**Background**

A university robotics lab tests outdoor navigation software on park paths, grass and indoor floors. It needs a six-wheeled research rover that carries its sensors and stays level enough for them to measure. Students build and repair it in a teaching workshop with plain machines; other work can be ordered.

**Goals**

- Keep all six wheels on the ground when any one of them stands on a 50 mm block.
- Pass over a 60 mm stone lying midway between the left and right wheels.
- Drive at 0.4 m/s or more on the level, and climb a 15° slope with payload.
- Turn on the spot on carpet for 15 s in any minute.
- Run for 45 minutes on a charge.
- Carry 0.5 kg of changing payload on a free surface on top.
- Cut the wheels' power by a stop button on top, while the computer goes on logging.

**Constraints**

- One rover a year.
- At most 550 mm long, 500 mm wide and 550 mm high; at most 7 kg with batteries.
- Dry weather, 0 to 35 °C.
- Batteries: three-cell lithium packs, 11.1 V, which the lab already charges.
- Devices that the lab owns and the rover must carry:
  - a laser scanner, 50 x 50 x 70 mm, with 240° of clear view centred ahead;
  - a webcam with a 1/4-20 tripod thread;
  - a computer board, 100 x 72 mm;
  - a satellite antenna;
  - a compass, at least 300 mm from any wheel motor;
  - six pairs of ultrasonic and infrared rangers, looking ahead, sideways and back.
- Parts and outside work: about 2,000 euros, without the lab's own devices.

The designer's answer:

**What the ground asks of the rover**

1. **Load cases.** I plan for 5.9 kg plus 0.5 kg of payload: 6.4 x 9.81 = 63 N, or 10.5 N a wheel. For bumps I triple that to about 31 N. The missing brakes may add 1.1 kg, which raises these loads by up to 17%.
   - A 15° slope takes 63 x sin 15° = 16 N, and rolling on grass perhaps 3 N more.
   - Turning on the spot drags the tyres sideways, which is the harder case for the motors.

**Six wheels on the ground without a differential**

2. **Three bogies carry the body.** Two side bogies each join a front and a middle wheel; one cross bogie joins the rear pair. The body rests on three supports, so it can't rock and every wheel stays loaded.
   - A rigid frame loses: one wheel on a 50 mm block lifts others.
   - Rockers with a differential also work, but need more pivots and a linkage across the body. The budget decides against them.

3. **Swing.** Side wheels stand 179 mm apart, so the block asks asin(50/179) = 16°. The rear track is 378 mm and asks 8°. With a middle wheel on the block the body also pitches by 3° the other way, which makes 19° at the side pivot. Stops at ±30° and ±15° leave room for that.

4. **Skid steering.** Steered wheels would need extra actuators and pivots. Fixed wheels need neither, and pay in motor current.

**Drives that reach into the wheels**

5. **Motor.** The slope needs 19 N x 0.058 m / 6 = 0.18 N m a wheel. A 37 mm gearmotor gives 0.35 N m continuously and 0.8 N m at a 1.5 A limit. It turns at 92 rpm unloaded on 11.1 V: 0.364 m x 92 / 60 = 0.56 m/s.
   - Turning on the spot drags the front and rear wheels sideways, about 185 mm from the turning centre. With a friction of 1 that takes 4 x 10.5 x 0.185 / (6 x 0.189) x 0.058 = 0.40 N m a wheel on average, above the continuous rating. The drive controller therefore has to watch each motor's heating, with a limit of 0.65 A rms over a minute. If turning draws 0.9 A, that allows 60 x (0.65/0.9)² = 31 s.

6. **Wheel support.** The wheel rides on the gearbox's own shaft, which saves a bearing housing per wheel.
   - The rim's spokes start 11 mm outboard of its mid-plane, so more than half of the gearbox sits inside the rim. The tyre's mid-plane is then only 8 mm from the gearbox face.
   - I take the bearing to be good for about 50 N radially, against 31 N. Skidding adds a tilting moment of 10.5 N x 58 mm = 0.6 N m, and a side knock of 31 N one of 1.8 N m. Even on bearings 28 mm apart, the full length of gearbox and boss, that knock puts 1,800 / 28 = 64 N, more than the 50 N. So each wheel needs a gearmotor with stronger bearings or a bearing of its own, which the model lacks; its life is to be tested.
   - The gearbox plate's corners reach a radius of 34 mm inside a 37 mm barrel.
   - Four 25 mm standoffs tie this plate to a 3 mm motor plate on the post.

7. **Tyres.** Studded buggy tyres, 116 x 41 mm, are bought. Six rims don't pay for a mould, so they are sintered in PA12. A 17 mm hexagon hub drives each one.

**A frame from one section**

8. **Slot profile, 20 x 20 mm.** Posts, beams and cross member are sawn from one aluminium section and joined by M4 slot nuts. Milled side arms would be lighter, but cost set-ups for a single rover.

9. **Side pivots inside the cross member.** A short bolt under each beam would carry the wheels' overhang on a narrow base. Instead a 5.96 mm axle runs through each half of the cross member in two plastic bushes, whose middles are 87 mm apart.
   - Two wheels press up with 63 N in a bump, 62.5 mm outside the middle of the outer bush. A side knock of 31 N on one tyre acts 112 mm below the axle. Together they bend it with 3.9 + 3.5 = 7.4 N m: 7,410 x 32 / (π x 5.96³) = 357 MPa, which calls for quenched and tempered 42CrMo4, with a yield strength near 900 MPa. The notch of its 2 mm pin hole is still to be worked out.
   - The halves stand 70 mm apart, and two 20 x 2 mm plates on edge splice them. The deck's screws sit about 61 mm from the middle, so the plates carry 63 N x 128 mm and the same 3.5 N m, 11.5 N m in all: 11,540 / 267 = 43 MPa.

10. **Rear pivot.** A milled block on the rear beam turns on an 8 mm shoulder screw in a fork under the deck. The block's corners meet the fork's roof at ±15°, so no separate stop is needed.

**Two decks, two packs**

11. **Stacked decks.** One deck of the same width, with scanner, stop button and payload behind the boards, would be 394 + 50 + 68 + 55 = 567 mm long. That outgrows 550 mm.
    - The lower one, 2 mm aluminium, carries boards and computer above and batteries below, which keeps the weight low.
    - The upper one, 3 mm clear acrylic on 55 mm pillars, carries scanner, stop button and masts.
    - A printed bearer holds the lower deck 15 mm above the cross member. Its screws clamp aluminium sleeves, because plastic would creep under them.

12. **What the sensors see.** The antenna stands above the scanner's plane. Its nearest rods are at atan2(45, −33) = 126° from straight ahead, outside the ±120° view. The compass stands on 300 mm brass rods, because steel would disturb it. The antenna's platform is steel and serves as its ground plane.

13. **Separate supplies.** A 5 Ah pack drives the wheels through a 10 A fuse and a relay; six motors at their limit draw 9 A. The stop button has two contacts. One drops the relay; the other cuts the 47 ohm precharge resistor, which would still let up to 0.27 A through to the drives. A diode in series with the resistor keeps the live drive rail from holding the relay in through it once the main switch is off. On a shared contact the stop too would hang on this diode. A 2.2 Ah pack feeds computer and sensors, so the stop can't reset them.
   - A lithium pack can catch fire, and the boards guard theirs only by firmware that is still to be written. So each pack is bought with its own protection circuit under the sleeve, which cuts it off by cell voltage, current or heat without firmware. The two circuits carry 15 and 6 A, above the fuses' 10 and 4 A.

14. **Cables.** They cross each pivot in a loose loop. Oval grommets with a 13 x 7 mm bore let the plugs through, and a tie above each takes the pull.

**Making**

- Profile and angle parts (6063-T6): sawn and, where needed, drilled; cross halves also milled and reamed, stubs reamed.
- Flat plates (5052-H32): laser-cut, 2 or 3 mm.
- Pivot block, fork and hubs (6061-T6): milled from bar; the hubs are also turned.
- Axles: turned, drilled and ground.
- Deck bearer, battery cages, sensor brackets, camera and scanner feet: printed in PETG.
- Rims and hub caps: sintered PA12.
- Upper deck and compass platform: laser-cut acrylic.
- Antenna platform: laser-cut galvanised steel. Battery pads: laser-cut foam.
- Two circuit boards: made to order.
- Bought: motors, tyres, bushes, packs, stop button, switch, radio, fasteners.

**Assembly and service**

1. Build the six drives; bolt four to posts and two to rear posts.
2. Pin the axles in their stubs and join stubs, beams and posts.
3. Press the bushes into the cross halves, slide these onto the axles and fit the E-clips.
4. Screw both halves to the bearer, splice them, and add the lower deck.
5. Hang the rear bogie in its fork, and screw the fork under the deck.
6. Fit pillars, sensor heads, boards, computer, webcam, packs and cages.
7. Set the finished upper deck on its pillars.
8. Fit hubs, wheels and caps, then tie the cables.

A wheel comes off with its cap and one nut. The drive pack comes out once one cage end is unscrewed.

**Against the brief**

- 50 mm block: met, at worst 19° of 30° and 8° of 15°. Climbing onto it is to be tested.
- Level sensors: not shown. The block tilts the body by up to asin(25/277) = 5°, under a rear wheel; the lab has to say what tilt its sensors stand.
- 60 mm stone: met; midway between the wheels the rear beam hangs lowest, 82 mm up.
- Speed: met by calculation, about 0.5 m/s against 0.4; a nearly empty pack still gives 0.56 x 9.9 / 11.1 = 0.50 m/s unloaded.
- 15° slope: met on torque, 0.18 of 0.35 N m, or 0.22 with 1.1 kg of brakes; grip to be tested.
- Turning for 15 s: to be tested; 31 s worked out.
- 45 minutes: to be tested. The electronics draw 4.3 A at 5 V, about 2.15 A from 2.2 Ah: roughly an hour. Six motors at 0.65 A and the brakes at up to 1 A take 4.9 A from 5 Ah, which lasts about as long.
- Payload: met on the level, 0.5 kg on a free strip of about 55 x 150 mm behind the stop button. It has no fixing holes of its own; the upper deck needs some, or strap slots, to hold a load on slopes.
- Stop button: met. One contact drops the relay, the other cuts the precharge path, and the computer goes on logging. As the motor bridges then lack the supply to short the motors, the rover rolls on until it has the brakes below.
- Size: met, 487 x 450 x 499 mm of 550 x 500 x 550.
- Mass: not shown until the brakes and the stronger wheel bearings are chosen. By estimate it is 5.9 kg without them, which leaves them 1.1 kg; to be weighed.
- Dry use, 0 to 35 °C: dry use met, though nothing is sealed against rain; heat, and the packs' lower capacity at 0 °C, to be tested.
- 11.1 V packs: met.
- Scanner's view: met, 125° at the edge of the nearest rods against 120°.
- Compass: met, over 380 mm from the wheel motors, even with the rear bogie at its stop.
- The other devices: met; each has its mount.
- One a year: met, with no moulds or dies.
- 2,000 euros: not costed. One profile section, bought tyres and the missing differential serve it.

Not settled yet:

- The four side posts and all motor plates hang 27 to 28 mm above the ground just inside the wheels, and can strike a stone there. If the lab's paths have such stones, they need deflectors; I have still to ask.
- The wheels ride on the gearboxes' own bearings, which side loads may wear out early; point 6 says what must change.

A risk I don't accept:

- Shorted motors slow the rover at a normal halt but don't hold it on a slope, and after the stop button they don't even slow it. There it can roll into someone. It mustn't go to the lab without brakes that stop and hold it there once the stop button cuts their power. They add weight and may draw 1 A at most, since the motors take up to 9 A of the drive fuse's 10 A. Their place, number and torque are still to be worked out; at the full 7 kg with payload, holding on 15° alone takes 7.5 x 9.81 x sin 15° = 19 N, and 19 N x 0.058 m = 1.1 N m, shared among the braked wheels.

The model below still lacks the brakes and the stronger wheel bearings.

design.py (build123d, millimetres) builds the pieces and their assembly, and ends with product, the parts list, where each made piece names the folder of its shop programs. Its other words: bodies: what moves as one, the first standing still; joins: how the copies of a body hold; joints: a tree, each at 0 in the pose drawn; holds_by: the pair that keeps a setting, or hand, or load; lifted: off the floor for this move; stops: copies that meet at the end of a range; rolls: how it runs on the floor; cables: drawn only; order: each copy with the way it comes from, and how far; show: about six seconds of the product at work; along: threaded on before the wire is fixed; yearly: how many are made in a year; spec: the ratings, loads, sizes and flows of such a product; drives: what moves each axis; tools: tool points with their payload. Part 1 of 3:

FILE: design.py
"""Six-wheeled research rover on two side bogies and a rear cross bogie. Forward is -y, its left is +x."""

import math
from collections import defaultdict

from build123d import *


UP = (Align.CENTER, Align.CENTER, Align.MIN)
DOWN = (Align.CENTER, Align.CENTER, Align.MAX)
X, Y, Z = Vector(1, 0, 0), Vector(0, 1, 0), Vector(0, 0, 1)
M3_CLEAR, M4_CLEAR, CLINCH_HOLE = 3.4, 4.5, 4.2
WASHERS = {"Washer M3": (7, 3.2, 0.5), "Washer M4": (9, 4.3, 0.8), "Large washer M4": (12, 4.3, 1.6), "Washer M6": (12, 6.4, 1.6), "Washer M8": (16, 8.4, 1.6)}
PRESS, SEAT_CHAMFER = 0.03, 0.3  # a plastic bush is so much larger than its reamed H7 seat

# Slot profile 20 x 20, slot 6, for M4 slot nuts
PROFILE, PROFILE_R = 20, 1.5
HALF = PROFILE / 2
SLOT, LIP, SLOT_ROOM, SLOT_DEPTH, CORE_HOLE = 6, 1.6, 11.4, 5.7, 5

# Chassis
AXLE_Z = 58
BEAM_X, BEAM_Z = 143, 92
FRONT_POST_Y, MIDDLE_POST_Y, REAR_Y = -73, 65, 242
POST_L, REAR_POST_L, POST_TOP = 95, 75, 122
BEAM_L, BEAM_PIVOT = MIDDLE_POST_Y - FRONT_POST_Y - PROFILE, -FRONT_POST_Y - HALF
REAR_BEAM_L = 2 * BEAM_X - PROFILE
ANGLE, ANGLE_T, ANGLE_NEAR, ANGLE_FAR = 20, 2, 10, 14.5  # angle bracket, and its holes from the corner
JOINT_L, JOINT_T = 40, 2

# Side bogie pivots, inside the cross member: it is parted at each bogie and spliced in the middle
PIVOT_Z = BEAM_Z + PROFILE
CROSS_END, CROSS_L, PIVOT_GAP = 131, 96, 0.5
STUB_L = BEAM_X + HALF - CROSS_END - PIVOT_GAP
BOGIE_BUSH = (6, 7, 10, 11, 0.5)  # bore, outside, length, flange and its thickness; the profile's core stays closed round it
SEAT_DEPTH, AXLE_CLEAR = 11, 6.8
AXLE_D, AXLE_PLAY, AXLE_CHAMFER, END_FLOAT = 6, 0.04, 0.5, 0.2
CLIP, CLIP_GROOVE_W, CLIP_LAND = (11, 5, 0.7), 0.75, 3  # DIN 6799: outside, groove, thickness
CLIP_X = CROSS_END - CROSS_L - BOGIE_BUSH[4] - END_FLOAT - WASHERS["Washer M6"][2]
AXLE_GROOVE = BEAM_X + HALF - CLIP_X
AXLE_L = AXLE_GROOVE + CLIP_LAND
PIN_D, PIN_L, PIN_TOP, PIN_SLIP = 2, 30, 5, 2.1  # one spring pin holds the axle in the stub and dowels the stub to the beam
SPLICE_L, SPLICE_SCREWS = 160, (48, 73)
BOGIE_SWING, STOP_ANGLE, STOP_SCREWS, STRIKER_HOLE = 30, (30, 25, 4), (11, 23.5), 4.1
STOP_Y = (HALF + 3.5 + PROFILE * math.sin(math.radians(BOGIE_SWING))) / math.cos(math.radians(BOGIE_SWING))

# Rear bogie pivot
REAR_SWING = 15
BLOCK_L, BLOCK_W, BLOCK_H, BLOCK_SCREW, BLOCK_SINK, SINK_D = 36, 28, 22, 12, 7, 8
SADDLE_W, SADDLE_H = PROFILE + 0.1, 3  # the block straddles the beam, so that its screws take no twist
REAR_PIVOT_Z = BEAM_Z + HALF + BLOCK_H / 2
REAR_BUSH = (8, 10, 10, 15, 1)
FORK_W, FORK_DROP, FORK_LEAD = 40, 9, 1
FORK_GAP = BLOCK_W + 2 * REAR_BUSH[4] + END_FLOAT
FORK_SCREWS = [(a * 8, b * 12) for a in (1, -1) for b in (1, -1)]
FORK_ROOF = round(BLOCK_L / 2 * math.sin(math.radians(REAR_SWING)) + BLOCK_H / 2 * math.cos(math.radians(REAR_SWING)), 2)

# Wheel drive: z runs outward from the post's outer face, the gearbox lies toward -y
PLATE_T, PLATE_W, GEAR_PLATE_T, GEAR_PLATE_W, GEAR_PLATE_R = 3, 60, 2, 55, 12
STANDOFF_L, STANDOFF_UP, STANDOFF_ALONG = 25, 20, 20.5
STANDOFFS = [(a * STANDOFF_UP, b * STANDOFF_ALONG) for b in (-1, 1) for a in (-1, 1)]
GEARBOX_D, GEARBOX_L, CAN_D, CAN_L, CAN_HOLE, SHAFT_OFF = 37, 22, 34.5, 35, 35, 7
SHAFT_D, SHAFT_L, SHAFT_FLAT, FLAT_L, BOSS_D, BOSS_L, MOTOR_RING = 6, 21, 2.5, 12, 12, 6, 31
MOTOR_HOLES = [(MOTOR_RING / 2 * math.cos(math.radians(a)), MOTOR_RING / 2 * math.sin(math.radians(a)) - SHAFT_OFF) for a in (30, 150, 270)]
GEAR_FACE = PLATE_T + STANDOFF_L
REAR_REACH, REAR_PLATE_BACK, REAR_PLATE_CUT, REAR_PLATE_LOW = 35, 29, 16, -4
REAR_PLATE_HIGH = BEAM_Z - AXLE_Z
REAR_PLATE_TOP = REAR_PLATE_HIGH + 11
POST_HOLES = [AXLE_Z + a * STANDOFF_UP - POST_TOP + POST_L for a in (-1, 1)]

# Wheel of a one-eighth-scale buggy, 17 mm hexagon drive: z runs outward from its mid-plane
WHEEL_OUT, TYRE_W, TYRE_R, CROWN_DROP = 36, 41, 56, 1.5
STUD, STUD_H, STUDS_ROUND, STUD_ROWS = 2.8, 2, 40, (3.7, 8, 12.3, 16.6)
RIM_R, BARREL_R, BARREL_T, RIM_LIP, FOAM_R, FOAM_W = 39.5, 38.5, 1.5, 1.5, 52, 34
SPOKES, SPOKE_W, SPOKE_BACK, FORK_R, FORK_SPREAD, NAVE_R, NAVE_BACK, NAVE_FACE = 10, 2.5, 11, 24, 14.5, 13, 10, 19
HEX, HUB_BACK, HUB_FACE, HUB_TIP, HUB_STUD, HUB_BORE_L, HUB_SCREW_Z = 17, -1, 16, 33, 8, 14, 5
CAP_D, CAP_L, CAP_SKIRT, DOME_D, CAP_WALL, SKIRT_WALL = 21, 17, 7, 20, 1, 0.9
SEAT_D, SEAT_H, BARB, BARB_W = 13.5, 1.6, 0.45, 4  # the wheel washer stands on a seat, and the cap snaps under its edge
FINGER_T, FINGER_GAP, PRY_NOTCH = 0.9, 0.6, (4, 1.2)  # three fingers inside the skirt carry the barbs

# Decks
BEARER_H, BEARER_SUNK, BEARER_THROUGH = 15, (88, 118), (54, 68)
BEARER_FLOOR, BEARER_SINK_D, SLEEVE = 6, 13, (10, 4.3)  # the screws clamp metal sleeves, not the plastic
BEARER_LUG = (2 * (CROSS_END - CROSS_L) - 0.2, 16, 3)  # both halves of the cross member butt on it
DECK_Z = PIVOT_Z + HALF + BEARER_H
DECK_W, DECK_FRONT, DECK_REAR, DECK_T = 150, -124, 270, 2
DECK_R, DECK_BREAK = 1, 0.3  # its corners, and the break of both edges of its rim
DECK_TOP = DECK_Z + DECK_T
PILLAR_L, UPPER_W, UPPER_FRONT, UPPER_REAR, UPPER_T = 55, 156, -116, 266, 3
UPPER_Z = DECK_TOP + PILLAR_L
UPPER_TOP = UPPER_Z + UPPER_T
PILLARS = [(s * x, y) for x, y in ((66, -72), (68, 138), (68, 258)) for s in (1, -1)]
GROMMET_HOLE, GROMMET_BORE, LOOM_D = (16, 10), (13, 7), 5.4  # oval: the JST XH and PH plugs pass, on their leads
STUD_L, STUD_HOLE = 10, 3
GROMMETS = [(s * x, y) for x, y in ((40, -16), (62, 24), (40, 122)) for s in (1, -1)]  # cable ways

# Batteries (length, width, height) and their cages
DRIVE_PACK, DRIVE_PACK_Y, LOGIC_PACK, LOGIC_PACK_Y = (143, 44, 31), -55.5, (105, 34, 22), 197
CAGE_END, CAGE_WALL, CAGE_FLOOR, CAGE_FOOT, CAGE_FLANGE, CAGE_BRACE, CAGE_PLAY, WRAP = 6, 4, 3, 14, 7, 8, 0.8, 0.3
PAD, PAD_GAP = (44, 34, 6), 4.5  # foam presses on each pack from end to end, squeezed by 25%; it leaves room for 10% of swelling

# Sensor heads: the bracket's face looks toward -y, z rises from the deck
HEAD_W, HEAD_H, HEAD_D, HEAD_T, HEAD_RIB, HEAD_SCREW = 50, 48, 20, 4, 3, (14, 13)
HEAD_WINDOW, HEAD_PILOT_L = 38, 9
SONAR_Z, SONAR_BOARD, SONAR_GAP, SONAR_HOLE = 37, (44, 20, 1.6), 8, (19.3, 7.5)
SONAR_D, SONAR_L, SONAR_PITCH = 16, 12, 23.4
RANGER_Z, RANGER_EARS, RANGER_BODY, RANGER_L, EAR_T = 20, 37, (29.5, 13, 13.5), 21.6, 1.5
RANGER_LEADS = (("#d8b820", 1), ("black", 3), ("#c8281e", 2))  # the ranger's pins from the left are output, ground and 5 V: each lead's colour, and its pin on the supply board
HEADS = [(50, -108.5, 0), (-50, -108.5, 0), (72, 75, 90), (-72, 75, -90), (38, 248, 180), (-38, 248, 180)]  # x, y, heading

# Webcam
CAMERA_Y, CAMERA_Z, CAMERA, GLASS_W = -88, 173, (92, 24, 32), 66
FOOT_X, FOOT_Y, FOOT, PEDESTAL_X, PEDESTAL_W = 12, -77, (42, 16, 4), 22, 16
FOOT_SCREWS = [(-4, FOOT_Y), (8, FOOT_Y)]
TRIPOD, TRIPOD_CLEAR, TRIPOD_SINK, TRIPOD_GRIP = 6.35, 6.8, 10.5, 7  # 1/4-20 UNC, ISO 1222

# Boards: size, middle, height of the spacers, fixing holes
PCB_T = 1.6
DRIVE_BOARD, DRIVE_BOARD_Y, LOW_SPACER = (144, 60), -38, 4
DRIVE_HOLES, DRIVE_NOTCH = [(50, -26), (-50, -26), (60, 26), (-60, 26)], (18, 15)
SUPPLY_BOARD, SUPPLY_BOARD_Y, HIGH_SPACER = (124, 74), 185, 12
SUPPLY_HOLES = [(a * 57.5, b * 32.5) for a in (1, -1) for b in (1, -1)]
COMPUTER, COMPUTER_Y = (100, 72), 44  # Pico-ITX
COMPUTER_HOLES = [(a * 46.5, b * 32) for a in (1, -1) for b in (1, -1)]
SINK, FAN, FAN_T, USB_Y, USB_ZS = (62, 66, 23), 50, 10, -4, (6, 14)
# Sockets and large parts on the two boards that the maker builds
USB_B_AT, BATTERY_AT, STOP_AT, ENABLE_AT = (66, -17), (65, 9), (18, 24), (9, 16.5)
USB_B_PINS, BATTERY_PINS, CHOKE_PINS = [(-2, s * 6.02, 2.3) for s in (1, -1)], [(-6, s * 3.6, 2.7) for s in (1, -1)], [(0, s * 3.81, 1.8) for s in (1, -1)]  # x, y, hole
MOTOR_SOCKETS = [(6 - 14 * k, 7) for k in range(6)]
ENCODER_SOCKETS, DRIVE_CELLS_AT, DRIVE_HEAT_AT = [(0, 24), (-18, 24)], (-5, 16), (-18, 16)
CHOKES, REGULATORS, CHOKE_D, CHOKE_T = [(-47, 7), (-19, 7)], [(-44, -15), (-19, -15)], 25, 12
HEAD_SOCKETS = [(x, y) for x in (53, 43) for y in (-17, 0, 17)]
LOGIC_IN_AT, SWITCH_AT, COMPUTER_OUT_AT, SCANNER_OUT_AT = (-44, 31), (-46, -32), (-32, -32), (-20, -32)
COMPASS_AT, CELLS_AT, HEAT_AT, SERVICE_SOCKET = (24, 31), (43, 31), (11, 31), (-8, -32)
SERIAL_AT, SERIAL_FACE, SERIAL_SHELL = (16, -SUPPLY_BOARD[1] / 2), (30.8, 12.5), (16.3, 7.9, 6)  # DE-9, lying at the front edge
SERIAL_PINS = [(s * 12.5, 9.12, 3.2) for s in (1, -1)]

# Upper deck
SCANNER_Y, SCANNER, SCANNER_R, SCANNER_FOOT, SCANNER_BODY, SCANNER_H = -22, 50, 4, 11, 42, 70  # Hokuyo URG-04LX
SCANNER_HOLES = [(20, 20), (-20, -20)]
SCANNER_SOCKET_Y, SCANNER_PINS, SCANNER_PITCH = 10, 8, 2  # JST PH, pin 1 at the rear: 0 V goes to pin 7, 5 V to pin 8
STOP_Y_AT, STOP_BOX, STOP_H, STOP_SPLIT, STOP_WALL, STOP_TRAVEL = 104, 68, 53, 25, 2.5, 5
STOP_HOLES, STOP_LEAD = [(20, 27), (-20, -27)], 8
SWITCH_XY, SWITCH_HOLE = (-54, 118), 20
ANTENNA_Y, ANTENNA_Z, ANTENNA_PLATE, ANTENNA_ROD = 31, 380, (114, 54, 1), 200
ANTENNA_SCREWS = [(15, 0), (-15, 0)]
ANTENNA_RODS = [(a * 45, b * 20) for a in (1, -1) for b in (1, -1)]
COMPASS_Y, COMPASS_Z, COMPASS_PLATE, COMPASS_BOX, COMPASS_ROD = 229, 476, (46, 68, 3), (28, 42, 20), 300
COMPASS_RODS = [(15, -27), (-15, -27), (0, 27)]
RADIO_X, RADIO_Y, RADIO = -89, 238, (44, 58, 13)


def spot(at, z=Z, x=None):
    """A place: the piece's origin, and where its z and x point."""
    return Location(Plane(origin=Vector(at), x_dir=x, z_dir=z))


def head_place(x, y, heading):
    return Location((x, y, DECK_TOP), (0, 0, heading))


def cage_sizes(pack):
    """Half length, width and height of the cage round a battery, and where its braces meet the deck."""
    half, high = pack[0] / 2 + CAGE_PLAY + CAGE_END, pack[2] + PAD_GAP + CAGE_FLOOR
    return half, pack[1] + 2 * (CAGE_PLAY + CAGE_WALL), high, half - CAGE_FOOT - high + CAGE_FLOOR


def cage_screws(pack):
    half, wide, _, reach = cage_sizes(pack)
    return [(x, s * (wide / 2 + 3)) for x in (reach + 8, half - 9) for s in (1, -1)]


def cage_nuts():
    return [(s * x, y + v) for pack, y in ((DRIVE_PACK, DRIVE_PACK_Y), (LOGIC_PACK, LOGIC_PACK_Y)) for x, v in cage_screws(pack) for s in (1, -1)]


def shifted(points, y):
    return [(u, v + y) for u, v in points]


def deck_clear_holes():
    """Plain holes of the lower deck: x, y, diameter."""
    return [
        *[(s * x, 0, M4_CLEAR) for x in BEARER_THROUGH for s in (1, -1)],
        *[(x, y, M4_CLEAR) for x, y in shifted(FORK_SCREWS, REAR_Y)],
        (PEDESTAL_X, FOOT_Y, TRIPOD_SINK),
    ]


def deck_clinch_holes():
    """Holes of the lower deck for self-clinching standoffs and nuts."""
    return shifted(DRIVE_HOLES, DRIVE_BOARD_Y) + shifted(COMPUTER_HOLES, COMPUTER_Y) + shifted(SUPPLY_HOLES, SUPPLY_BOARD_Y) + cage_nuts()


def deck_stud_holes():
    """Holes for self-clinching studs, whose heads lie flush: nothing stands out over the batteries."""
    return PILLARS + FOOT_SCREWS


def deck_tapped_holes():
    """M3 holes of the lower deck, four turns deep, for the light sensor heads."""
    feet = [(head_place(*h) * Pos(s * HEAD_SCREW[0], HEAD_SCREW[1])).position for h in HEADS for s in (1, -1)]
    return [(round(p.X, 3), round(p.Y, 3)) for p in feet]


# ---------------------------------------------------------------- frame

def profile_section():
    floor = HALF - SLOT_DEPTH
    side = [(SLOT / 2, HALF), (SLOT / 2, HALF - LIP), (SLOT_ROOM / 2, HALF - LIP), (SLOT_ROOM / 2, floor + (SLOT_ROOM - SLOT) / 2), (SLOT / 2, floor)]
    with BuildSketch() as section:
        RectangleRounded(PROFILE, PROFILE, PROFILE_R)
        with PolarLocations(0, 4):
            Polygon(*[(-x, y) for x, y in side], *side[::-1], align=None, mode=Mode.SUBTRACT)
        Circle(CORE_HOLE / 2, mode=Mode.SUBTRACT)
    return section.sketch


def make_profile(length):
    with BuildPart() as bar:
        extrude(profile_section(), amount=length)
    return bar.part


def make_post():
    with BuildPart() as post:
        extrude(profile_section(), amount=POST_L)
        with BuildSketch(Plane.YZ):
            with Locations(*[(0, z) for z in POST_HOLES]):
                Circle(M4_CLEAR / 2)
        extrude(amount=HALF, both=True, mode=Mode.SUBTRACT)
    return post.part


def make_rear_post():
    return make_profile(REAR_POST_L)


def make_bogie_beam():
    with BuildPart() as beam:
        extrude(profile_section(), amount=BEAM_L)
        with BuildSketch(Plane.YZ):  # the tips of the two stop screws sit in these, and can't slide along the slot
            with Locations((0, BEAM_PIVOT + STOP_Y), (0, BEAM_PIVOT - STOP_Y)):
                Circle(STRIKER_HOLE / 2)
        extrude(amount=HALF, both=True, mode=Mode.SUBTRACT)
        with Locations(spot((0, 0, BEAM_PIVOT), Y)):
            Cylinder(PIN_SLIP / 2, PROFILE, mode=Mode.SUBTRACT)
    return beam.part


def make_rear_beam():
    return make_profile(REAR_BEAM_L)


def make_cross_half():
    with BuildPart() as half:
        extrude(profile_section(), amount=CROSS_L)
        Cylinder(AXLE_CLEAR / 2, CROSS_L, align=UP, mode=Mode.SUBTRACT)
        with Locations(spot((0, 0, 0)), spot((0, 0, CROSS_L), -Z)):  # reamed seats of the bushes
            Cylinder(BOGIE_BUSH[1] / 2, SEAT_DEPTH, align=UP, mode=Mode.SUBTRACT)
            Cone(BOGIE_BUSH[1] / 2 + SEAT_CHAMFER, BOGIE_BUSH[1] / 2, SEAT_CHAMFER, align=UP, mode=Mode.SUBTRACT)
    return half.part


def make_cross_stub():
    with BuildPart() as stub:
        extrude(profile_section(), amount=STUB_L)
        Cylinder(AXLE_D / 2, STUB_L, align=UP, mode=Mode.SUBTRACT)  # reamed for the axle
        Cone(AXLE_D / 2 + SEAT_CHAMFER, AXLE_D / 2, SEAT_CHAMFER, align=UP, mode=Mode.SUBTRACT)
        with Locations(spot((0, 0, STUB_L - HALF), Y)):
            Cylinder(PIN_D / 2, PROFILE, mode=Mode.SUBTRACT)
    return stub.part


def make_angle(foot, leg, wall, holes):
    with BuildPart() as bracket:
        with BuildSketch():
            Polygon((0, 0), (foot, 0), (foot, wall), (wall, wall), (wall, leg), (0, leg), align=None)
        extrude(amount=HALF, both=True)
        with Locations(*holes):
            Cylinder(M4_CLEAR / 2, wall, align=UP, mode=Mode.SUBTRACT)
    return bracket.part


def make_angle_bracket():
    return make_angle(ANGLE, ANGLE, ANGLE_T, [spot((0, ANGLE_NEAR, 0), X), spot((ANGLE_FAR, 0, 0), Y)])


def make_bogie_stop():
    return make_angle(*STOP_ANGLE, [spot((x, 0, 0), Y) for x in STOP_SCREWS])  # two screw heads on the beam meet its hanging leg


def make_strap(length, screws):
    with BuildPart() as plate:
        with BuildSketch():
            RectangleRounded(length, PROFILE, 1)
            with Locations(*[(s * x, 0) for x in screws for s in (1, -1)]):
                Circle(M4_CLEAR / 2, mode=Mode.SUBTRACT)
        extrude(amount=JOINT_T)
    return plate.part


def make_joint_plate():
    return make_strap(JOINT_L, [HALF])


def make_splice_plate():
    return make_strap(SPLICE_L, SPLICE_SCREWS)  # carries the cross member's bending past the axles' ends


def make_bogie_axle():
    with BuildPart() as axle:  # quenched and tempered bar, ground all along
        Cylinder((AXLE_D - AXLE_PLAY) / 2, AXLE_L, align=UP)
        chamfer(axle.edges().filter_by(GeomType.CIRCLE), AXLE_CHAMFER)
        with BuildSketch(Plane.XY.offset(AXLE_GROOVE)):  # groove of the E-clip
            Circle(AXLE_D)
            Circle(CLIP[1] / 2, mode=Mode.SUBTRACT)
        extrude(amount=CLIP_GROOVE_W, mode=Mode.SUBTRACT)
        with Locations(spot((0, 0, HALF), Y)):
            Cylinder(PIN_D / 2, 2 * AXLE_D, mode=Mode.SUBTRACT)
    return axle.part


def make_ring(outside, bore, length):
    with BuildPart() as ring:
        with BuildSketch():
            Circle(outside / 2)
            Circle(bore / 2, mode=Mode.SUBTRACT)
        extrude(amount=length)
    return ring.part


def make_pivot_block():
    seat = REAR_BUSH[1] / 2
    with BuildPart() as block:
        with Locations((0, 0, BLOCK_H / 2)):
            Box(BLOCK_L, BLOCK_W, BLOCK_H + SADDLE_H, align=DOWN)
        with Locations((0, 0, -BLOCK_H / 2)):
            Box(BLOCK_L, SADDLE_W, SADDLE_H, align=DOWN, mode=Mode.SUBTRACT)
        chamfer(block.edges().filter_by(Axis.X).group_by(Axis.Z)[0].sort_by(Axis.Y)[1:3], SEAT_CHAMFER)
        Cylinder(seat, BLOCK_W, rotation=(90, 0, 0), mode=Mode.SUBTRACT)
        with Locations(spot((0, -BLOCK_W / 2, 0), Y), spot((0, BLOCK_W / 2, 0), -Y)):
            Cone(seat + SEAT_CHAMFER, seat, SEAT_CHAMFER, align=UP, mode=Mode.SUBTRACT)
        with Locations((BLOCK_SCREW, 0, BLOCK_H / 2), (-BLOCK_SCREW, 0, BLOCK_H / 2)):
            CounterBoreHole(M4_CLEAR / 2, SINK_D / 2, BLOCK_SINK)
    return block.part


def make_pivot_fork():
    top = DECK_Z - REAR_PIVOT_Z
    with BuildPart() as fork:  # the block's corners stop on its roof
        with Locations((0, 0, top)):
            Box(BLOCK_L, FORK_W, top + FORK_DROP, align=DOWN)
        with Locations((0, 0, FORK_ROOF)):
            Box(BLOCK_L, FORK_GAP, FORK_ROOF + FORK_DROP, align=DOWN, mode=Mode.SUBTRACT)
        chamfer(fork.edges().filter_by(Axis.X).group_by(Axis.Z)[0].sort_by(Axis.Y)[1:3], FORK_LEAD)
        Cylinder(REAR_BUSH[0] / 2, FORK_W, rotation=(90, 0, 0), mode=Mode.SUBTRACT)
        with Locations(spot((0, -FORK_W / 2, 0), Y)):  # lead-in for the shoulder screw
            Cone(REAR_BUSH[0] / 2 + SEAT_CHAMFER, REAR_BUSH[0] / 2, SEAT_CHAMFER, align=UP, mode=Mode.SUBTRACT)
        with Locations(*[(x, y, top) for x, y in FORK_SCREWS]):
            Cylinder(2, top - FORK_ROOF, align=DOWN, mode=Mode.SUBTRACT)  # M4
    return fork.part


def make_deck_bearer():
    with BuildPart() as bearer:
        with BuildSketch():
            RectangleRounded(2 * CROSS_END, PROFILE, 2.5)
        extrude(amount=BEARER_H)
        fillet(bearer.edges().group_by(Axis.Z)[-1], 1)
        with Locations(*[(s * x, 0, BEARER_H) for x in BEARER_SUNK for s in (1, -1)]):
            CounterBoreHole(SLEEVE[0] / 2 + 0.15, BEARER_SINK_D / 2, BEARER_H - BEARER_FLOOR)
        with Locations(*[(s * x, 0, BEARER_H) for x in BEARER_THROUGH for s in (1, -1)]):
            Hole(SLEEVE[0] / 2 + 0.15)
        Box(*BEARER_LUG, align=DOWN)
        chamfer(bearer.edges().group_by(Axis.Z)[0], 0.8)
    return bearer.part


# ---------------------------------------------------------------- drives and wheels

def make_motor_plate():
    with BuildPart() as plate:
        with BuildSketch():
            RectangleRounded(PLATE_W, 2 * STANDOFF_ALONG + PROFILE, 1)
            with Locations(*STANDOFFS):
                Circle(M4_CLEAR / 2, mode=Mode.SUBTRACT)
            with Locations((0, -SHAFT_OFF)):
                Circle(CAN_HOLE / 2, mode=Mode.SUBTRACT)
        extrude(amount=PLATE_T)
    return plate.part


def make_rear_motor_plate():
    front, low = REAR_REACH + HALF, -PLATE_W / 2
    with BuildPart() as plate:  # x points up
        with BuildSketch() as outline:
            Polygon((low, -REAR_PLATE_BACK), (REAR_PLATE_TOP, -REAR_PLATE_BACK), (REAR_PLATE_TOP, front), (low + REAR_PLATE_CUT, front), (low, front - REAR_PLATE_CUT), align=None)
            fillet(outline.vertices(), 1)
            with Locations(*STANDOFFS, (REAR_PLATE_LOW, REAR_REACH), (REAR_PLATE_HIGH, REAR_REACH)):
                Circle(M4_CLEAR / 2, mode=Mode.SUBTRACT)
            with Locations((0, -SHAFT_OFF)):
                Circle(CAN_HOLE / 2, mode=Mode.SUBTRACT)
        extrude(amount=PLATE_T)
    return plate.part


def make_gearbox_plate():
    with BuildPart() as plate:  # takes the face of a 37 mm gearmotor
        with BuildSketch():
            RectangleRounded(GEAR_PLATE_W, GEAR_PLATE_W, GEAR_PLATE_R)
            Circle(BOSS_D / 2 + 0.15, mode=Mode.SUBTRACT)
            with Locations(*STANDOFFS):
                Circle(M4_CLEAR / 2, mode=Mode.SUBTRACT)
            with Locations(*MOTOR_HOLES):
                Circle(M3_CLEAR / 2, mode=Mode.SUBTRACT)
        extrude(amount=GEAR_PLATE_T)
    return plate.part


def make_gearmotor():
    tail = -GEARBOX_L - CAN_L
    with BuildPart() as motor:
        with Locations((0, -SHAFT_OFF, 0)):
            Cylinder(GEARBOX_D / 2, GEARBOX_L, align=DOWN)
            Cylinder(CAN_D / 2, -tail, align=DOWN)
        chamfer(motor.edges().group_by(Axis.Z)[0], 0.6)
        for z, outside in ((tail + 2.5, CAN_D), (3 - GEARBOX_L, GEARBOX_D)):  # seams of the end cap and of the gearbox's back plate
            with BuildSketch(Plane.XY.offset(z)):
                with Locations((0, -SHAFT_OFF)):
                    Circle(outside / 2 + 1)
                    Circle(outside / 2 - 0.3, mode=Mode.SUBTRACT)
            extrude(amount=0.4, mode=Mode.SUBTRACT)
        with Locations((0, -SHAFT_OFF, tail)):
            Cylinder(7.5, 0.4, align=UP, mode=Mode.SUBTRACT)
            with PolarLocations(CAN_D / 2, 4, 45):
                Box(1.6, 4, 1.5, align=UP, mode=Mode.SUBTRACT)  # crimps
            Cylinder(5, 5)  # rear bearing
            Cylinder(1, 3.5, align=DOWN)
            with GridLocations(24, 0, 2, 1):
                Box(0.6, 3, 4, align=DOWN)  # solder tags
            with GridLocations(0, 22, 1, 2):
                Cylinder(1.2, 1, align=UP, mode=Mode.SUBTRACT)
        Cylinder(BOSS_D / 2, BOSS_L, align=UP)
        Cylinder(SHAFT_D / 2 + 0.03, 2 * BOSS_L, mode=Mode.SUBTRACT)
        with Locations(*MOTOR_HOLES):
            Cylinder(1.5, 4, align=DOWN, mode=Mode.SUBTRACT)  # M3
    return motor.part


def make_motor_shaft():
    with BuildPart() as shaft:
        with Locations((0, 0, SHAFT_L)):
            Cylinder(SHAFT_D / 2 - 0.01, SHAFT_L + BOSS_L - 0.1, align=DOWN)
        chamfer(shaft.edges().group_by(Axis.Z)[-1], 0.4)
        with Locations((0, SHAFT_FLAT + SHAFT_D / 2, SHAFT_L)):
            Box(SHAFT_D, SHAFT_D, FLAT_L, align=DOWN, mode=Mode.SUBTRACT)
    return shaft.part


def make_encoder_board():
    with BuildPart() as board:  # on the motor's tail, z away from it
        with BuildSketch(Plane.XY.offset(2.5)):
            Circle(11)
            Circle(1.5, mode=Mode.SUBTRACT)
        extrude(amount=1.5)
        with Locations(spot((0, 0, 4))):
            with PolarLocations(9.3, 2, 0, 180):
                Box(1.5, 4, 4, align=UP)  # Hall sensors
    return board.part


def make_encoder_disc():
    with BuildPart() as disc:
        with BuildSketch(Plane.XY.offset(5)):
            Circle(8)
            Circle(4.5, mode=Mode.SUBTRACT)
        extrude(amount=4)
    return disc.part


def make_encoder_hub():
    with BuildPart() as hub:
        with Locations((0, 0, 3.5)):
            Cylinder(1.4, 2, align=UP)
        with Locations((0, 0, 5)):
            Cylinder(4.5, 6.5, align=UP)
        chamfer(hub.edges().group_by(Axis.Z)[-1], 0.4)
        with Locations((0, 0, 11.5)):
            Cylinder(1, 0.5, align=DOWN, mode=Mode.SUBTRACT)  # end of the rotor's shaft
    return hub.part


def make_hub():
    with BuildPart() as hub:  # 17 mm hexagon of one-eighth-scale wheels
        with BuildSketch(Plane.XZ):
            Polygon((SHAFT_D / 2 + 0.4, HUB_BACK), (HEX / 2 - 0.2, HUB_BACK), (HEX / 2 + 1.6, HUB_BACK + 1), (HEX / 2 + 1.6, HUB_FACE - 1), (HEX / 2 - 0.2, HUB_FACE), (HUB_STUD / 2, HUB_FACE),
                    (HUB_STUD / 2, HUB_TIP - 0.8), (HUB_STUD / 2 - 0.8, HUB_TIP), (0, HUB_TIP), (0, HUB_BACK + HUB_BORE_L + 2.2), (SHAFT_D / 2 - 0.1, HUB_BACK + HUB_BORE_L + 0.5),
                    (SHAFT_D / 2, HUB_BACK + HUB_BORE_L), (SHAFT_D / 2, HUB_BACK + 0.4), align=None)
        revolve(axis=Axis.Z)
        with BuildSketch(Plane.XY.offset(HUB_BACK)):
            RegularPolygon(HEX / 2, 6, major_radius=False)
        extrude(amount=HUB_TIP - HUB_BACK, mode=Mode.INTERSECT)
        with Locations(spot((0, 0, HUB_SCREW_Z), Y)):
            Cylinder(2, HEX, align=UP, mode=Mode.SUBTRACT)  # M4 set screw on the shaft's flat
    return hub.part


def make_rim():
    edge, inside = TYRE_W / 2, BARREL_R - BARREL_T
    tips = [(BARREL_R * math.cos(math.radians(FORK_SPREAD)), s * BARREL_R * math.sin(math.radians(FORK_SPREAD))) for s in (1, -1)]
    with BuildSketch() as spoke:
        with Locations((FORK_R / 2, 0)):
            Rectangle(FORK_R, SPOKE_W + 0.4)
        for x, y in tips:
            with Locations(Location(((FORK_R + x) / 2, y / 2), math.degrees(math.atan2(y, x - FORK_R)))):
                SlotCenterToCenter(math.hypot(x - FORK_R, y), SPOKE_W)
    with BuildPart() as rim:  # sintered, where a model maker would mould it
        with BuildSketch(Plane.XY.offset(SPOKE_BACK)):
            with PolarLocations(0, SPOKES):
                add(spoke.sketch)
            Circle(inside + 0.5, mode=Mode.INTERSECT)
        extrude(amount=edge - SPOKE_BACK)
        with BuildSketch(Plane.XZ):  # the spokes' faces bow out between nave and rim
            with BuildLine():
                ThreePointArc((NAVE_R - 1, NAVE_FACE - 1), (FORK_R + 2, edge - 0.4), (BARREL_R, edge - 1.6))
                Polyline((BARREL_R, edge - 1.6), (BARREL_R, edge + 1), (0, edge + 1), (0, NAVE_FACE - 1), (NAVE_R - 1, NAVE_FACE - 1))
            make_face()
        revolve(axis=Axis.Z, mode=Mode.SUBTRACT)
        with BuildSketch(Plane.XZ):
            Polygon((inside, -edge), (RIM_R, -edge), (RIM_R, RIM_LIP - edge), (BARREL_R, RIM_LIP - edge), (BARREL_R, edge - RIM_LIP), (RIM_R, edge - RIM_LIP), (RIM_R, edge - 0.4),
                    (RIM_R - 0.4, edge), (inside + 0.4, edge), (inside, edge - 0.4), align=None)
        revolve(axis=Axis.Z)
        with Locations((0, 0, NAVE_BACK)):
            Cylinder(NAVE_R, NAVE_FACE - NAVE_BACK, align=UP)
            Cylinder(SEAT_D / 2, NAVE_FACE + SEAT_H - NAVE_BACK, align=UP)
        with BuildSketch(Plane.XY.offset(NAVE_BACK)):
            RegularPolygon(HEX / 2 + 0.2, 6, major_radius=False)
        extrude(amount=HUB_FACE - NAVE_BACK, mode=Mode.SUBTRACT)
        Cylinder(HUB_STUD / 2 + 0.25, 2 * HUB_TIP, mode=Mode.SUBTRACT)
    return rim.part


def make_tyre():
    edge, bead, shoulder = TYRE_W / 2, TYRE_W / 2 - RIM_LIP, TYRE_W / 2 - 3.5
    crown = lambda z: TYRE_R - CROWN_DROP * (z / shoulder) ** 2
    with BuildPart() as tyre:
        with BuildSketch(Plane.XZ):
            with BuildLine():
                ThreePointArc((crown(shoulder), -shoulder), (TYRE_R, 0), (crown(shoulder), shoulder))
                for s in (1, -1):
                    ThreePointArc((crown(shoulder), s * shoulder), (TYRE_R - 3, s * (edge - 1.1)), (TYRE_R - 6, s * edge))
                    ThreePointArc((TYRE_R - 6, s * edge), (RIM_R + 5, s * (edge + 0.1)), (RIM_R, s * (edge - 0.6)))
                    Polyline((RIM_R, s * (edge - 0.6)), (RIM_R, s * bead), (BARREL_R, s * bead), (BARREL_R, s * FOAM_W / 2), (FOAM_R, s * FOAM_W / 2))
                ThreePointArc((FOAM_R, -FOAM_W / 2), (FOAM_R + CROWN_DROP, 0), (FOAM_R, FOAM_W / 2))
            make_face()
        revolve(axis=Axis.Z)
        with BuildSketch(Plane.XZ):  # mould seam
            with Locations((TYRE_R, 0)):
                Rectangle(0.6, 0.6)
            with Locations((RIM_R + 3, edge), (RIM_R + 3, -edge)):  # ribs round the sidewalls
                Rectangle(1, 0.8)
        revolve(axis=Axis.Z)
        rows = sorted(s * z for z in STUD_ROWS for s in (1, -1))
        studs = [Rot(0, 0, 360 / STUDS_ROUND * (k + row % 2 / 2)) * Pos(crown(z) + 0.07, 0, z) * Rot(0, -math.degrees(2 * CROWN_DROP * z / shoulder**2), 0) for row, z in enumerate(rows) for k in range(STUDS_ROUND)]
        with Locations(*[place * Pos(STUD_H / 2 - 0.4, 0, 0) for place in studs]):
            Box(STUD_H + 0.7, STUD, STUD)
    return tyre.part


def make_tyre_foam():
    with BuildPart() as foam:
        Cylinder(FOAM_R, FOAM_W)
        Cylinder(BARREL_R, FOAM_W, mode=Mode.SUBTRACT)
    return foam.part


def make_hub_cap():
    skirt, dome, edge = CAP_D / 2 - SKIRT_WALL, DOME_D / 2 - CAP_WALL, WASHERS["Washer M8"][0] / 2
    back, root = skirt - FINGER_GAP, CAP_SKIRT - CAP_WALL
    with BuildPart() as cap:
        with BuildSketch(Plane.XZ):
            with BuildLine():
                Polyline((dome, CAP_SKIRT), (back - FINGER_T, CAP_SKIRT), (back - FINGER_T, root), (skirt, root), (skirt, 0), (CAP_D / 2, 0), (CAP_D / 2, CAP_SKIRT), (DOME_D / 2, CAP_SKIRT))
                RadiusArc((DOME_D / 2, CAP_SKIRT), (0, CAP_L), -DOME_D / 2)
                Line((0, CAP_L), (0, CAP_L - CAP_WALL))
                RadiusArc((0, CAP_L - CAP_WALL), (dome, CAP_SKIRT), dome)
            make_face()
        revolve(axis=Axis.Z)
        for k in range(3):  # spring fingers; their barbs have a 30 degree lead-in and a 45 degree release
            with BuildSketch(Plane.XZ.rotated((0, 0, 120 * k))):
                Polygon((back - FINGER_T, 0.2), (back, 0.2), (back, root), (back - FINGER_T, root), (back - FINGER_T, SEAT_H + 0.1), (edge - BARB, SEAT_H - BARB), align=None)
            revolve(axis=Axis.Z, revolution_arc=round(math.degrees(BARB_W / edge)))
        with Locations((0, CAP_D / 2, 0)):  # notch for a screwdriver, between two fingers
            Box(PRY_NOTCH[0], 3 * SKIRT_WALL, PRY_NOTCH[1], align=UP, mode=Mode.SUBTRACT)
    return cap.part


# ---------------------------------------------------------------- body

def make_lower_deck():
    with BuildPart() as deck:
        with BuildSketch():
            with Locations((0, (DECK_FRONT + DECK_REAR) / 2)):
                RectangleRounded(DECK_W, DECK_REAR - DECK_FRONT, DECK_R)
            for x, y, d in deck_clear_holes():
                with Locations((x, y)):
                    Circle(d / 2, mode=Mode.SUBTRACT)
            with Locations(*deck_clinch_holes()):
                Circle(CLINCH_HOLE / 2, mode=Mode.SUBTRACT)
            with Locations(*deck_stud_holes()):
                Circle(STUD_HOLE / 2, mode=Mode.SUBTRACT)
            with Locations(*deck_tapped_holes()):
                Circle(1.5, mode=Mode.SUBTRACT)
            with Locations(*GROMMETS):
                SlotOverall(*GROMMET_HOLE, mode=Mode.SUBTRACT)
        extrude(amount=DECK_T)
    return deck.part


def make_upper_deck():
    with BuildPart() as deck:
        with BuildSketch():
            with Locations((0, (UPPER_FRONT + UPPER_REAR) / 2)):
                RectangleRounded(UPPER_W, UPPER_REAR - UPPER_FRONT, 2)
            with Locations(*PILLARS, *shifted(SCANNER_HOLES, SCANNER_Y), *shifted(ANTENNA_RODS, ANTENNA_Y)):
                Circle(M3_CLEAR / 2, mode=Mode.SUBTRACT)
            with Locations(*shifted(STOP_HOLES, STOP_Y_AT), *shifted(COMPASS_RODS, COMPASS_Y)):
                Circle(M4_CLEAR / 2, mode=Mode.SUBTRACT)
            with Locations((0, STOP_Y_AT)):
                Circle(STOP_LEAD / 2, mode=Mode.SUBTRACT)
            with Locations(SWITCH_XY):
                Circle(SWITCH_HOLE / 2, mode=Mode.SUBTRACT)
        extrude(amount=UPPER_T)
    return deck.part


def make_platform(size, rods, hole):
    with BuildPart() as platform:
        with BuildSketch():
            RectangleRounded(size[0], size[1], 2)
            with Locations(*rods):
                Circle(hole / 2, mode=Mode.SUBTRACT)
        extrude(amount=size[2])
    return platform.part


def make_antenna_platform():
    return make_platform(ANTENNA_PLATE, ANTENNA_RODS + ANTENNA_SCREWS, M3_CLEAR)


def make_compass_platform():
    return make_platform(COMPASS_PLATE, COMPASS_RODS, M4_CLEAR)


def make_cage(pack):
    """One end of a battery cage; z = 0 is the deck's underside."""
    half, wide, high, reach = cage_sizes(pack)
    wall = half - CAGE_END
    with BuildPart() as cage:
        with BuildSketch(Plane.XZ):
            Polygon((reach, 0), (reach, -CAGE_FLOOR), (half - CAGE_FOOT, -high), (half, -high), (half, 0), align=None)
        extrude(amount=wide / 2, both=True)
        chamfer(cage.edges().filter_by(Axis.Z).group_by(Axis.X)[-1], 0.8)
        with Locations((wall, 0, CAGE_FLOOR - high), (half - CAGE_FOOT - 1, 0, -high)):
            Box(half, wide - 2 * CAGE_WALL, high, align=(Align.MAX, Align.CENTER, Align.MIN), mode=Mode.SUBTRACT)
        with BuildSketch(Plane.XZ) as window:  # leaves the diagonal braces
            Polygon((reach + CAGE_BRACE + 1, -CAGE_WALL), (half - CAGE_FOOT + CAGE_BRACE - 5.5, 5.5 - high), (wall - 1.5, 5.5 - high), (wall - 1.5, -CAGE_WALL), align=None)
            fillet(window.vertices(), 1.5)
        extrude(amount=wide, both=True, mode=Mode.SUBTRACT)
        with BuildSketch(Plane.YZ.offset(wall)):
            with Locations((0, 0.5 - high / 2)):
                RectangleRounded(wide - 19, high - 12, 3)
        extrude(amount=CAGE_END, mode=Mode.SUBTRACT)
        with Locations(*[((half + reach) / 2, s * (wide + CAGE_FLANGE - CAGE_WALL) / 2, 0) for s in (1, -1)]):
            Box(half - reach, CAGE_FLANGE + CAGE_WALL, CAGE_FLOOR, align=DOWN)
        with Locations(*cage_screws(pack)):
            Cylinder(M3_CLEAR / 2, CAGE_FLOOR, align=DOWN, mode=Mode.SUBTRACT)
    return cage.part


def make_drive_cage():
    return make_cage(DRIVE_PACK)


def make_logic_cage():
    return make_cage(LOGIC_PACK)


def make_battery_pad():
    with BuildPart() as pad:
        with BuildSketch():
            RectangleRounded(*PAD[:2], 2)
        extrude(amount=PAD[2])
    return pad.part


def make_battery(pack):
    with BuildPart() as battery:
        Box(*pack, align=UP)
        fillet(battery.edges(), 3)
        with BuildSketch(Plane.YZ.offset(pack[0] / 2 - WRAP), Plane.YZ.offset(-pack[0] / 2)):  # the shrink sleeve is open at both ends
            with Locations((0, pack[2] / 2)):
                RectangleRounded(pack[1] - 10, pack[2] - 9, 5)
        extrude(amount=WRAP, mode=Mode.SUBTRACT)
    return battery.part


def make_sensor_bracket():
    sonar = [(s * SONAR_HOLE[0], SONAR_Z + s * SONAR_HOLE[1]) for s in (1, -1)]
    ears = [(s * RANGER_EARS / 2, RANGER_Z) for s in (1, -1)]
    with BuildPart() as bracket:
        with BuildSketch(Plane.XZ) as face:
            Rectangle(HEAD_W, HEAD_H, align=(Align.CENTER, Align.MIN))
            fillet(face.vertices().group_by(Axis.Y)[-1], 3)
            with Locations((0, SONAR_Z - 4)):
                RectangleRounded(HEAD_WINDOW, 17, 3, mode=Mode.SUBTRACT)
            with Locations((0, HEAD_T + 5.5)):
                RectangleRounded(HEAD_WINDOW, 10, 3, mode=Mode.SUBTRACT)
        extrude(amount=-HEAD_T)
        with BuildSketch(Plane.XZ):  # screw bosses
            with Locations(*sonar, *ears):
                Circle(3.2)
        extrude(amount=-HEAD_PILOT_L)
        with BuildSketch(Plane.YZ.offset(-HEAD_W / 2), Plane.YZ.offset(HEAD_W / 2 - HEAD_RIB)):
            Polygon((HEAD_T, 0), (HEAD_D, 0), (HEAD_D, HEAD_T), (HEAD_T, HEAD_H - 3), align=None)
            Polygon((HEAD_T + 1, HEAD_T + 1), (HEAD_D - 5, HEAD_T + 1), (HEAD_T + 1, HEAD_H - 16.5), align=None, mode=Mode.SUBTRACT)
        extrude(amount=HEAD_RIB)
        Box(HEAD_W, HEAD_D, HEAD_T, align=(Align.CENTER, Align.MIN, Align.MIN))
        with Locations(*[(s * HEAD_SCREW[0], HEAD_SCREW[1]) for s in (1, -1)]):
            Cylinder(M3_CLEAR / 2, HEAD_T, align=UP, mode=Mode.SUBTRACT)
        with BuildSketch(Plane.XZ):  # pilots for thread-forming screws
            with Locations(*sonar):
                Circle(1)
            with Locations(*ears):
                Circle(1.15)
        extrude(amount=-HEAD_PILOT_L, mode=Mode.SUBTRACT)
    return bracket.part


def make_camera_foot():
    high = CAMERA_Z - CAMERA[2] / 2 - DECK_TOP
    with BuildPart() as foot:
        with BuildSketch():
            with Locations((FOOT_X, 0)):
                RectangleRounded(FOOT[0], FOOT[1], 1.5)
            with Locations(*[(x, 0) for x, _ in FOOT_SCREWS]):
                Circle(M3_CLEAR / 2, mode=Mode.SUBTRACT)
        extrude(amount=FOOT[2])
        with BuildSketch():  # pedestal
            with Locations((PEDESTAL_X, 0)):
                RectangleRounded(PEDESTAL_W, FOOT[1], 1.5)
        extrude(amount=high)
        with Locations(spot((PEDESTAL_X, 0, 0), -Z)):
            CounterBoreHole(TRIPOD_CLEAR / 2, TRIPOD_SINK / 2, high - TRIPOD_GRIP)
    return foot.part


def make_scanner_foot():
    with BuildPart() as foot:
        with BuildSketch():
            RectangleRounded(SCANNER, SCANNER, SCANNER_R)
            Circle(16, mode=Mode.SUBTRACT)
            with Locations(*SCANNER_HOLES):
                Circle(M3_CLEAR / 2, mode=Mode.SUBTRACT)
        extrude(amount=SCANNER_FOOT)
    return foot.part


def make_drive_board():
    with BuildPart() as board:
        with BuildSketch() as outline:
            Rectangle(*DRIVE_BOARD)
            with Locations(*[(x, DRIVE_BOARD[1] / 2) for x, _ in GROMMETS[:2]]):
                Rectangle(DRIVE_NOTCH[0], 2 * DRIVE_NOTCH[1], mode=Mode.SUBTRACT)  # for the motor cables
            fillet(outline.vertices(), 1.5)
            with Locations(*DRIVE_HOLES):
                Circle(1.6, mode=Mode.SUBTRACT)
            for at, pins in ((USB_B_AT, USB_B_PINS), (BATTERY_AT, BATTERY_PINS)):
                with Locations(*[(at[0] + x, at[1] + y) for x, y, _ in pins]):
                    Circle(pins[0][2] / 2, mode=Mode.SUBTRACT)
        extrude(amount=PCB_T)
    return board.part


def make_supply_board():
    with BuildPart() as board:
        with BuildSketch():
            RectangleRounded(*SUPPLY_BOARD, 1.5)
            with Locations(*SUPPLY_HOLES):
                Circle(1.6, mode=Mode.SUBTRACT)
            with Locations(*[(u + x, v + y) for u, v in CHOKES for x, y, _ in CHOKE_PINS]):
                Circle(CHOKE_PINS[0][2] / 2, mode=Mode.SUBTRACT)
            with Locations(*[(SERIAL_AT[0] + x, SERIAL_AT[1] + y) for x, y, _ in SERIAL_PINS]):
                Circle(SERIAL_PINS[0][2] / 2, mode=Mode.SUBTRACT)
        extrude(amount=PCB_T)
    return board.part


# ---------------------------------------------------------------- bought units

def make_sonar_board():
    with BuildPart() as board:
        with BuildSketch():
            Rectangle(*SONAR_BOARD[:2])
            with Locations(SONAR_HOLE, (-SONAR_HOLE[0], -SONAR_HOLE[1])):
                Circle(1.4, mode=Mode.SUBTRACT)
        extrude(amount=SONAR_BOARD[2])
        with Locations((0, 6.5, SONAR_BOARD[2])):
            Cylinder(2.4, 2.5, align=UP)  # light sensor
        with Locations((0, -8.5, SONAR_BOARD[2])):
            with GridLocations(2.54, 0, 5, 1):
                Cone(0.9, 0.3, 1.5, align=UP)  # solder pins
        with Locations((0, -7, 0)):
            Box(13, 3, 6, align=DOWN)  # lead socket
    return board.part


def make_transducer():
    holes = [(1.5 * (i + j % 2 / 2), 1.3 * j) for i in range(-5, 5) for j in range(-5, 6)]
    with BuildPart() as can:
        Cylinder(SONAR_D / 2, SONAR_L, align=UP)
        chamfer(can.edges().group_by(Axis.Z)[-1], 0.5)
        with Locations((0, 0, SONAR_L)):
            Cylinder(SONAR_D / 2 - 1.5, 0.6, align=DOWN, mode=Mode.SUBTRACT)
        with BuildSketch(Plane.XY.offset(SONAR_L)):  # mesh
            with Locations(*[p for p in holes if math.hypot(*p) < SONAR_D / 2 - 2.2]):
                Rectangle(1.1, 0.95)
        extrude(amount=-2.5, mode=Mode.SUBTRACT)
    return can.part


def make_ranger():
    wide, high, deep = RANGER_BODY
    hoods = [(-wide / 2 + 5.25, 10.5), (wide / 2 - 5.75, 11.5)]
    with BuildPart() as ranger:  # Sharp GP2Y0A02
        with BuildSketch():
            SlotCenterToCenter(RANGER_EARS, 7.5)
            with GridLocations(RANGER_EARS, 0, 2, 1):
                Circle(1.6, mode=Mode.SUBTRACT)
        extrude(amount=EAR_T)
        Box(wide, high, deep, align=UP)
        Box(wide - 12, high - 4, deep + 3, align=UP)
        for x, w in hoods:
            with BuildSketch():
                with Locations((x, 0)):
                    RectangleRounded(w, high - 1.5, 1)
            extrude(amount=RANGER_L)
            with Locations((x, 0, RANGER_L)):
                Box(w - 2, high - 3.5, 4, align=DOWN, mode=Mode.SUBTRACT)
            with Locations((x, 0, RANGER_L - 5)):
                Sphere(4)  # lens
    return ranger.part


def make_ranger_plug():
    with BuildPart() as plug:  # JST PH, three pins
        with Locations((0, -RANGER_BODY[1] / 2, 3)):
            Box(10, 5, 6, align=(Align.CENTER, Align.MAX, Align.MIN))
            Box(7.8, 7.5, 4.5, align=(Align.CENTER, Align.MAX, Align.MIN))
    return plug.part

def make_webcam():
    wide, deep, high = CAMERA
    sweep = math.degrees(math.atan2(5, (wide - GLASS_W) / 2))
    with BuildPart() as camera:
        with BuildSketch(Plane.XY.offset(-high / 2)) as plan:
            Polygon((-GLASS_W / 2, 0), (GLASS_W / 2, 0), (wide / 2, 5), (wide / 2 - 4, deep), (4 - wide / 2, deep), (-wide / 2, 5), align=None)
            fillet(plan.vertices().group_by(Axis.Y)[-1], 6)
        extrude(amount=high)
        with BuildSketch(Plane.XZ):
            RectangleRounded(wide, high, 9)
        extrude(amount=-deep, mode=Mode.INTERSECT)
        with BuildSketch(Plane.XZ):
            RectangleRounded(GLASS_W - 3, high - 3, 5)
        extrude(amount=-1.5, mode=Mode.SUBTRACT)
        for s in (1, -1):  # microphone grilles
            with Locations(Location((s * (wide + GLASS_W) / 4, 2.5, 0), (0, 0, s * sweep)) * Rot(90, 0, 0)):
                with GridLocations(2.6, 2.6, 3, 8):
                    Cylinder(0.6, 2, mode=Mode.SUBTRACT)
        with Locations((PEDESTAL_X, FOOT_Y - CAMERA_Y, -high / 2)):
            Cylinder(TRIPOD / 2, 7, align=UP, mode=Mode.SUBTRACT)  # brass tripod bush
    return camera.part


def make_webcam_glass():
    with BuildPart() as glass:
        with BuildSketch(Plane.XZ):
            RectangleRounded(GLASS_W - 3, CAMERA[2] - 3, 5)
        extrude(amount=-1.5)
        for size, deep in (((32, 20, 3), 0.3), ((18, 13, 2), 0.6)):
            with BuildSketch(Plane.XZ):
                RectangleRounded(*size)
            extrude(amount=-deep, mode=Mode.SUBTRACT)
        with BuildSketch(Plane.XZ):  # lens
            Circle(4.5)
            Circle(2.2, mode=Mode.SUBTRACT)
        extrude(amount=-1.1, mode=Mode.SUBTRACT)
    return glass.part


def screw_recess(diameter, deep, spots):
    """The room round the sunk, cross-recessed heads of a bought unit's own screws."""
    with BuildPart() as room:
        Cylinder(diameter / 2, deep, align=DOWN)
        with Locations((0, 0, -deep)):
            Cone(diameter / 2 - 0.3, diameter / 2 - 0.7, 0.7 * deep, align=UP, mode=Mode.SUBTRACT)
        with PolarLocations(0, 2, 0, 180):
            Box(0.5 * diameter, 0.12 * diameter, deep, align=DOWN)
    return [place * room.part for place in spots]


def make_scanner_body():
    with BuildPart() as body:
        with BuildSketch():
            RectangleRounded(SCANNER, SCANNER, SCANNER_R)
        extrude(amount=SCANNER_BODY)
        with Locations((0, 0, SCANNER_BODY)):
            Cylinder(16, 14, align=DOWN, mode=Mode.SUBTRACT)
        with Locations((0, 0, SCANNER_BODY - 14)):
            Cylinder(4, 8, align=UP)  # the drum's spindle
        with Locations(*SCANNER_HOLES):
            Cylinder(1.5, 7, align=UP, mode=Mode.SUBTRACT)  # M3
        with Locations((-SCANNER / 2, -11, 7)):
            Box(12, 7, 3.2, mode=Mode.SUBTRACT)  # mini USB socket
        with Locations((-SCANNER / 2, SCANNER_SOCKET_Y, 7)):
            Box(8, 18, 5, mode=Mode.SUBTRACT)  # supply socket
        add(screw_recess(4, 1, [spot((SCANNER / 2, 17, z), X) for z in (7, SCANNER_BODY - 14)]), mode=Mode.SUBTRACT)
        with Locations(*[(SCANNER / 2, 15, SCANNER_BODY - z) for z in (7, 21)]):
            Box(1, 9, 0.6, mode=Mode.SUBTRACT)  # slots beside the upper screw
    return body.part


def make_scanner_head():
    with BuildPart() as head:
        with BuildSketch(Plane.XY.offset(SCANNER_BODY)):
            RectangleRounded(SCANNER, SCANNER, SCANNER_R)
        extrude(amount=2)
        add(screw_recess(4, 1, [Pos(a * (SCANNER / 2 - 4.5), b * (SCANNER / 2 - 4.5), SCANNER_BODY + 2) for a in (1, -1) for b in (1, -1)]), mode=Mode.SUBTRACT)
        with BuildSketch(Plane.XZ):
            Polygon((0, SCANNER_BODY + 2), (21, SCANNER_BODY + 2), (20.6, 53), (20.2, 53.4), (20, 60), (18.8, 61), (18, SCANNER_H - 1), (17, SCANNER_H), (0, SCANNER_H), align=None)
        revolve(axis=Axis.Z)
        with Locations((0, 0, SCANNER_H - 2)):
            Cylinder(16, SCANNER_H, align=DOWN, mode=Mode.SUBTRACT)
    return head.part


def make_scanner_drum():
    with BuildPart() as drum:  # with its mirror at 45 degrees
        with Locations((0, 0, SCANNER_BODY - 13.9)):
            Cylinder(14, 38, align=UP)
            Cylinder(4.03, 8.1, align=UP, mode=Mode.SUBTRACT)
        with Locations((0, 0, SCANNER_BODY - 4)):
            Cylinder(12.5, 14, align=UP, mode=Mode.SUBTRACT)
        with Locations(Location((0, 0, SCANNER_H - 2), (-45, 0, 0))):
            Box(40, 60, 20, align=UP, mode=Mode.SUBTRACT)
    return drum.part


def make_scanner_plug():
    with BuildPart() as plug:
        Box(18.04, 4.9, 4, align=DOWN)
        Box(18, 4.9, 3, align=UP)
    return plug.part


def make_stop_base():
    with BuildPart() as base:
        with BuildSketch():
            RectangleRounded(STOP_BOX, STOP_BOX, 7)
        extrude(amount=STOP_SPLIT)
        with BuildSketch(Plane.XY.offset(STOP_WALL)):
            RectangleRounded(STOP_BOX - 2 * STOP_WALL, STOP_BOX - 2 * STOP_WALL, 4.5)
        extrude(amount=STOP_SPLIT, mode=Mode.SUBTRACT)
        with Locations(*[spot((0, s * STOP_BOX / 2, 17), s * Y) for s in (1, -1)]):  # M20 knock-outs
            Cylinder(16, STOP_WALL, align=DOWN)
            Cylinder(13, 0.6, align=DOWN, mode=Mode.SUBTRACT)
            Cylinder(10, 1.2, align=DOWN, mode=Mode.SUBTRACT)
        with Locations(*STOP_HOLES):
            Cylinder(M4_CLEAR / 2, STOP_WALL, align=UP, mode=Mode.SUBTRACT)
        Cylinder(STOP_LEAD / 2, STOP_WALL, align=UP, mode=Mode.SUBTRACT)
    return base.part


def make_stop_lid():
    with BuildPart() as lid:
        with BuildSketch(Plane.XY.offset(STOP_SPLIT)):
            RectangleRounded(STOP_BOX, STOP_BOX, 7)
        extrude(amount=STOP_H - STOP_SPLIT)
        chamfer(lid.edges().group_by(Axis.Z)[-1], 2)
        with BuildSketch(Plane.XY.offset(STOP_SPLIT)):
            RectangleRounded(STOP_BOX - 2 * STOP_WALL, STOP_BOX - 2 * STOP_WALL, 4.5)
        extrude(amount=STOP_H - STOP_SPLIT - STOP_WALL, mode=Mode.SUBTRACT)
        with Locations(spot((0, 0, 17), Y)):
            Cylinder(16.05, STOP_BOX, mode=Mode.SUBTRACT)
        with Locations((0, 0, STOP_H)):
            Cylinder(11.1, STOP_WALL, align=DOWN, mode=Mode.SUBTRACT)
        add(screw_recess(6.4, 1.5, [Pos(a * (STOP_BOX / 2 - 7.5), b * (STOP_BOX / 2 - 7.5), STOP_H) for a in (1, -1) for b in (1, -1)]), mode=Mode.SUBTRACT)
    return lid.part


def make_stop_collar():
    with BuildPart() as collar:
        with Locations((0, 0, STOP_H)):
            Cylinder(14.5, 16, align=UP)
            Cylinder(11, STOP_WALL, align=DOWN)
        with Locations((0, 0, STOP_H - STOP_WALL)):
            with GridLocations(15.5, 0, 2, 1):
                Box(14.5, 30, 18, align=DOWN)  # two normally closed contact blocks
        with Locations((0, 0, STOP_H + 16)):
            Cylinder(9.05, 8 + STOP_TRAVEL, align=DOWN, mode=Mode.SUBTRACT)
    return collar.part


def make_stop_button():
    low = STOP_H + 16
    with BuildPart() as button:
        with BuildSketch(Plane.XZ):
            with BuildLine():
                Polyline((0, low + 19), (0, low - 8), (9, low - 8), (9, low + STOP_TRAVEL), (14.7, low + STOP_TRAVEL), (14.7, low - 0.5), (16, low - 0.5), (16, low + 11), (20, low + 12), (20, low + 14.5), (18, low + 16.5))
                ThreePointArc((18, low + 16.5), (9, low + 18.4), (0, low + 19))
            make_face()
        revolve(axis=Axis.Z)
        with Locations((0, 0, low + 11)):
            with PolarLocations(20.4, 24):
                Cylinder(1, 7, align=UP, mode=Mode.SUBTRACT)  # grip flutes
    return button.part


def make_switch_body():
    r = SWITCH_HOLE / 2 - 0.1
    with BuildPart() as body:
        Cylinder(11.5, 2, align=UP)
        fillet(body.edges().group_by(Axis.Z)[-1], 1)
        Cylinder(r, 14, align=DOWN)
        with BuildSketch(Plane.XZ):  # snap wings
            for s in (1, -1):
                Polygon(*[(s * (r - 1), -UPPER_T), (s * (r + 0.6), -UPPER_T), (s * (r - 0.4), -13), (s * (r - 1), -13)][::-s], align=None)
        extrude(amount=2, both=True)
        Sphere(8.5, mode=Mode.SUBTRACT)
        with Locations((0, 0, -14)):
            with GridLocations(8, 7.2, 2, 2):
                Box(4.8, 0.8, 8, align=DOWN)  # tabs of its two poles
    return body.part


def make_switch_rocker():
    with BuildPart() as rocker:
        Sphere(8.3)
        with Locations((0, 0, -4)):
            Box(20, 20, 10, align=DOWN, mode=Mode.SUBTRACT)
        with Locations(Location((0, 0, 2), (20, 0, 0))):
            Box(24, 24, 10, align=(Align.CENTER, Align.MIN, Align.MIN), mode=Mode.SUBTRACT)
        with Locations((0, 0, 2)):
            Box(24, 24, 10, align=(Align.CENTER, Align.MAX, Align.MIN), mode=Mode.SUBTRACT)
    return rocker.part


def make_antenna():
    with BuildPart() as antenna:
        with BuildSketch():
            RectangleRounded(54, 50, 15)
        extrude(amount=12)
        with BuildSketch(Plane.XY.offset(12)):
            RectangleRounded(54, 50, 15)
        with BuildSketch(Plane.XY.offset(18)):
            RectangleRounded(40, 36, 10)
        loft()
        with Locations(*ANTENNA_SCREWS):
            Cylinder(1.5, 6, align=UP, mode=Mode.SUBTRACT)  # brass M3 bushes
    return antenna.part
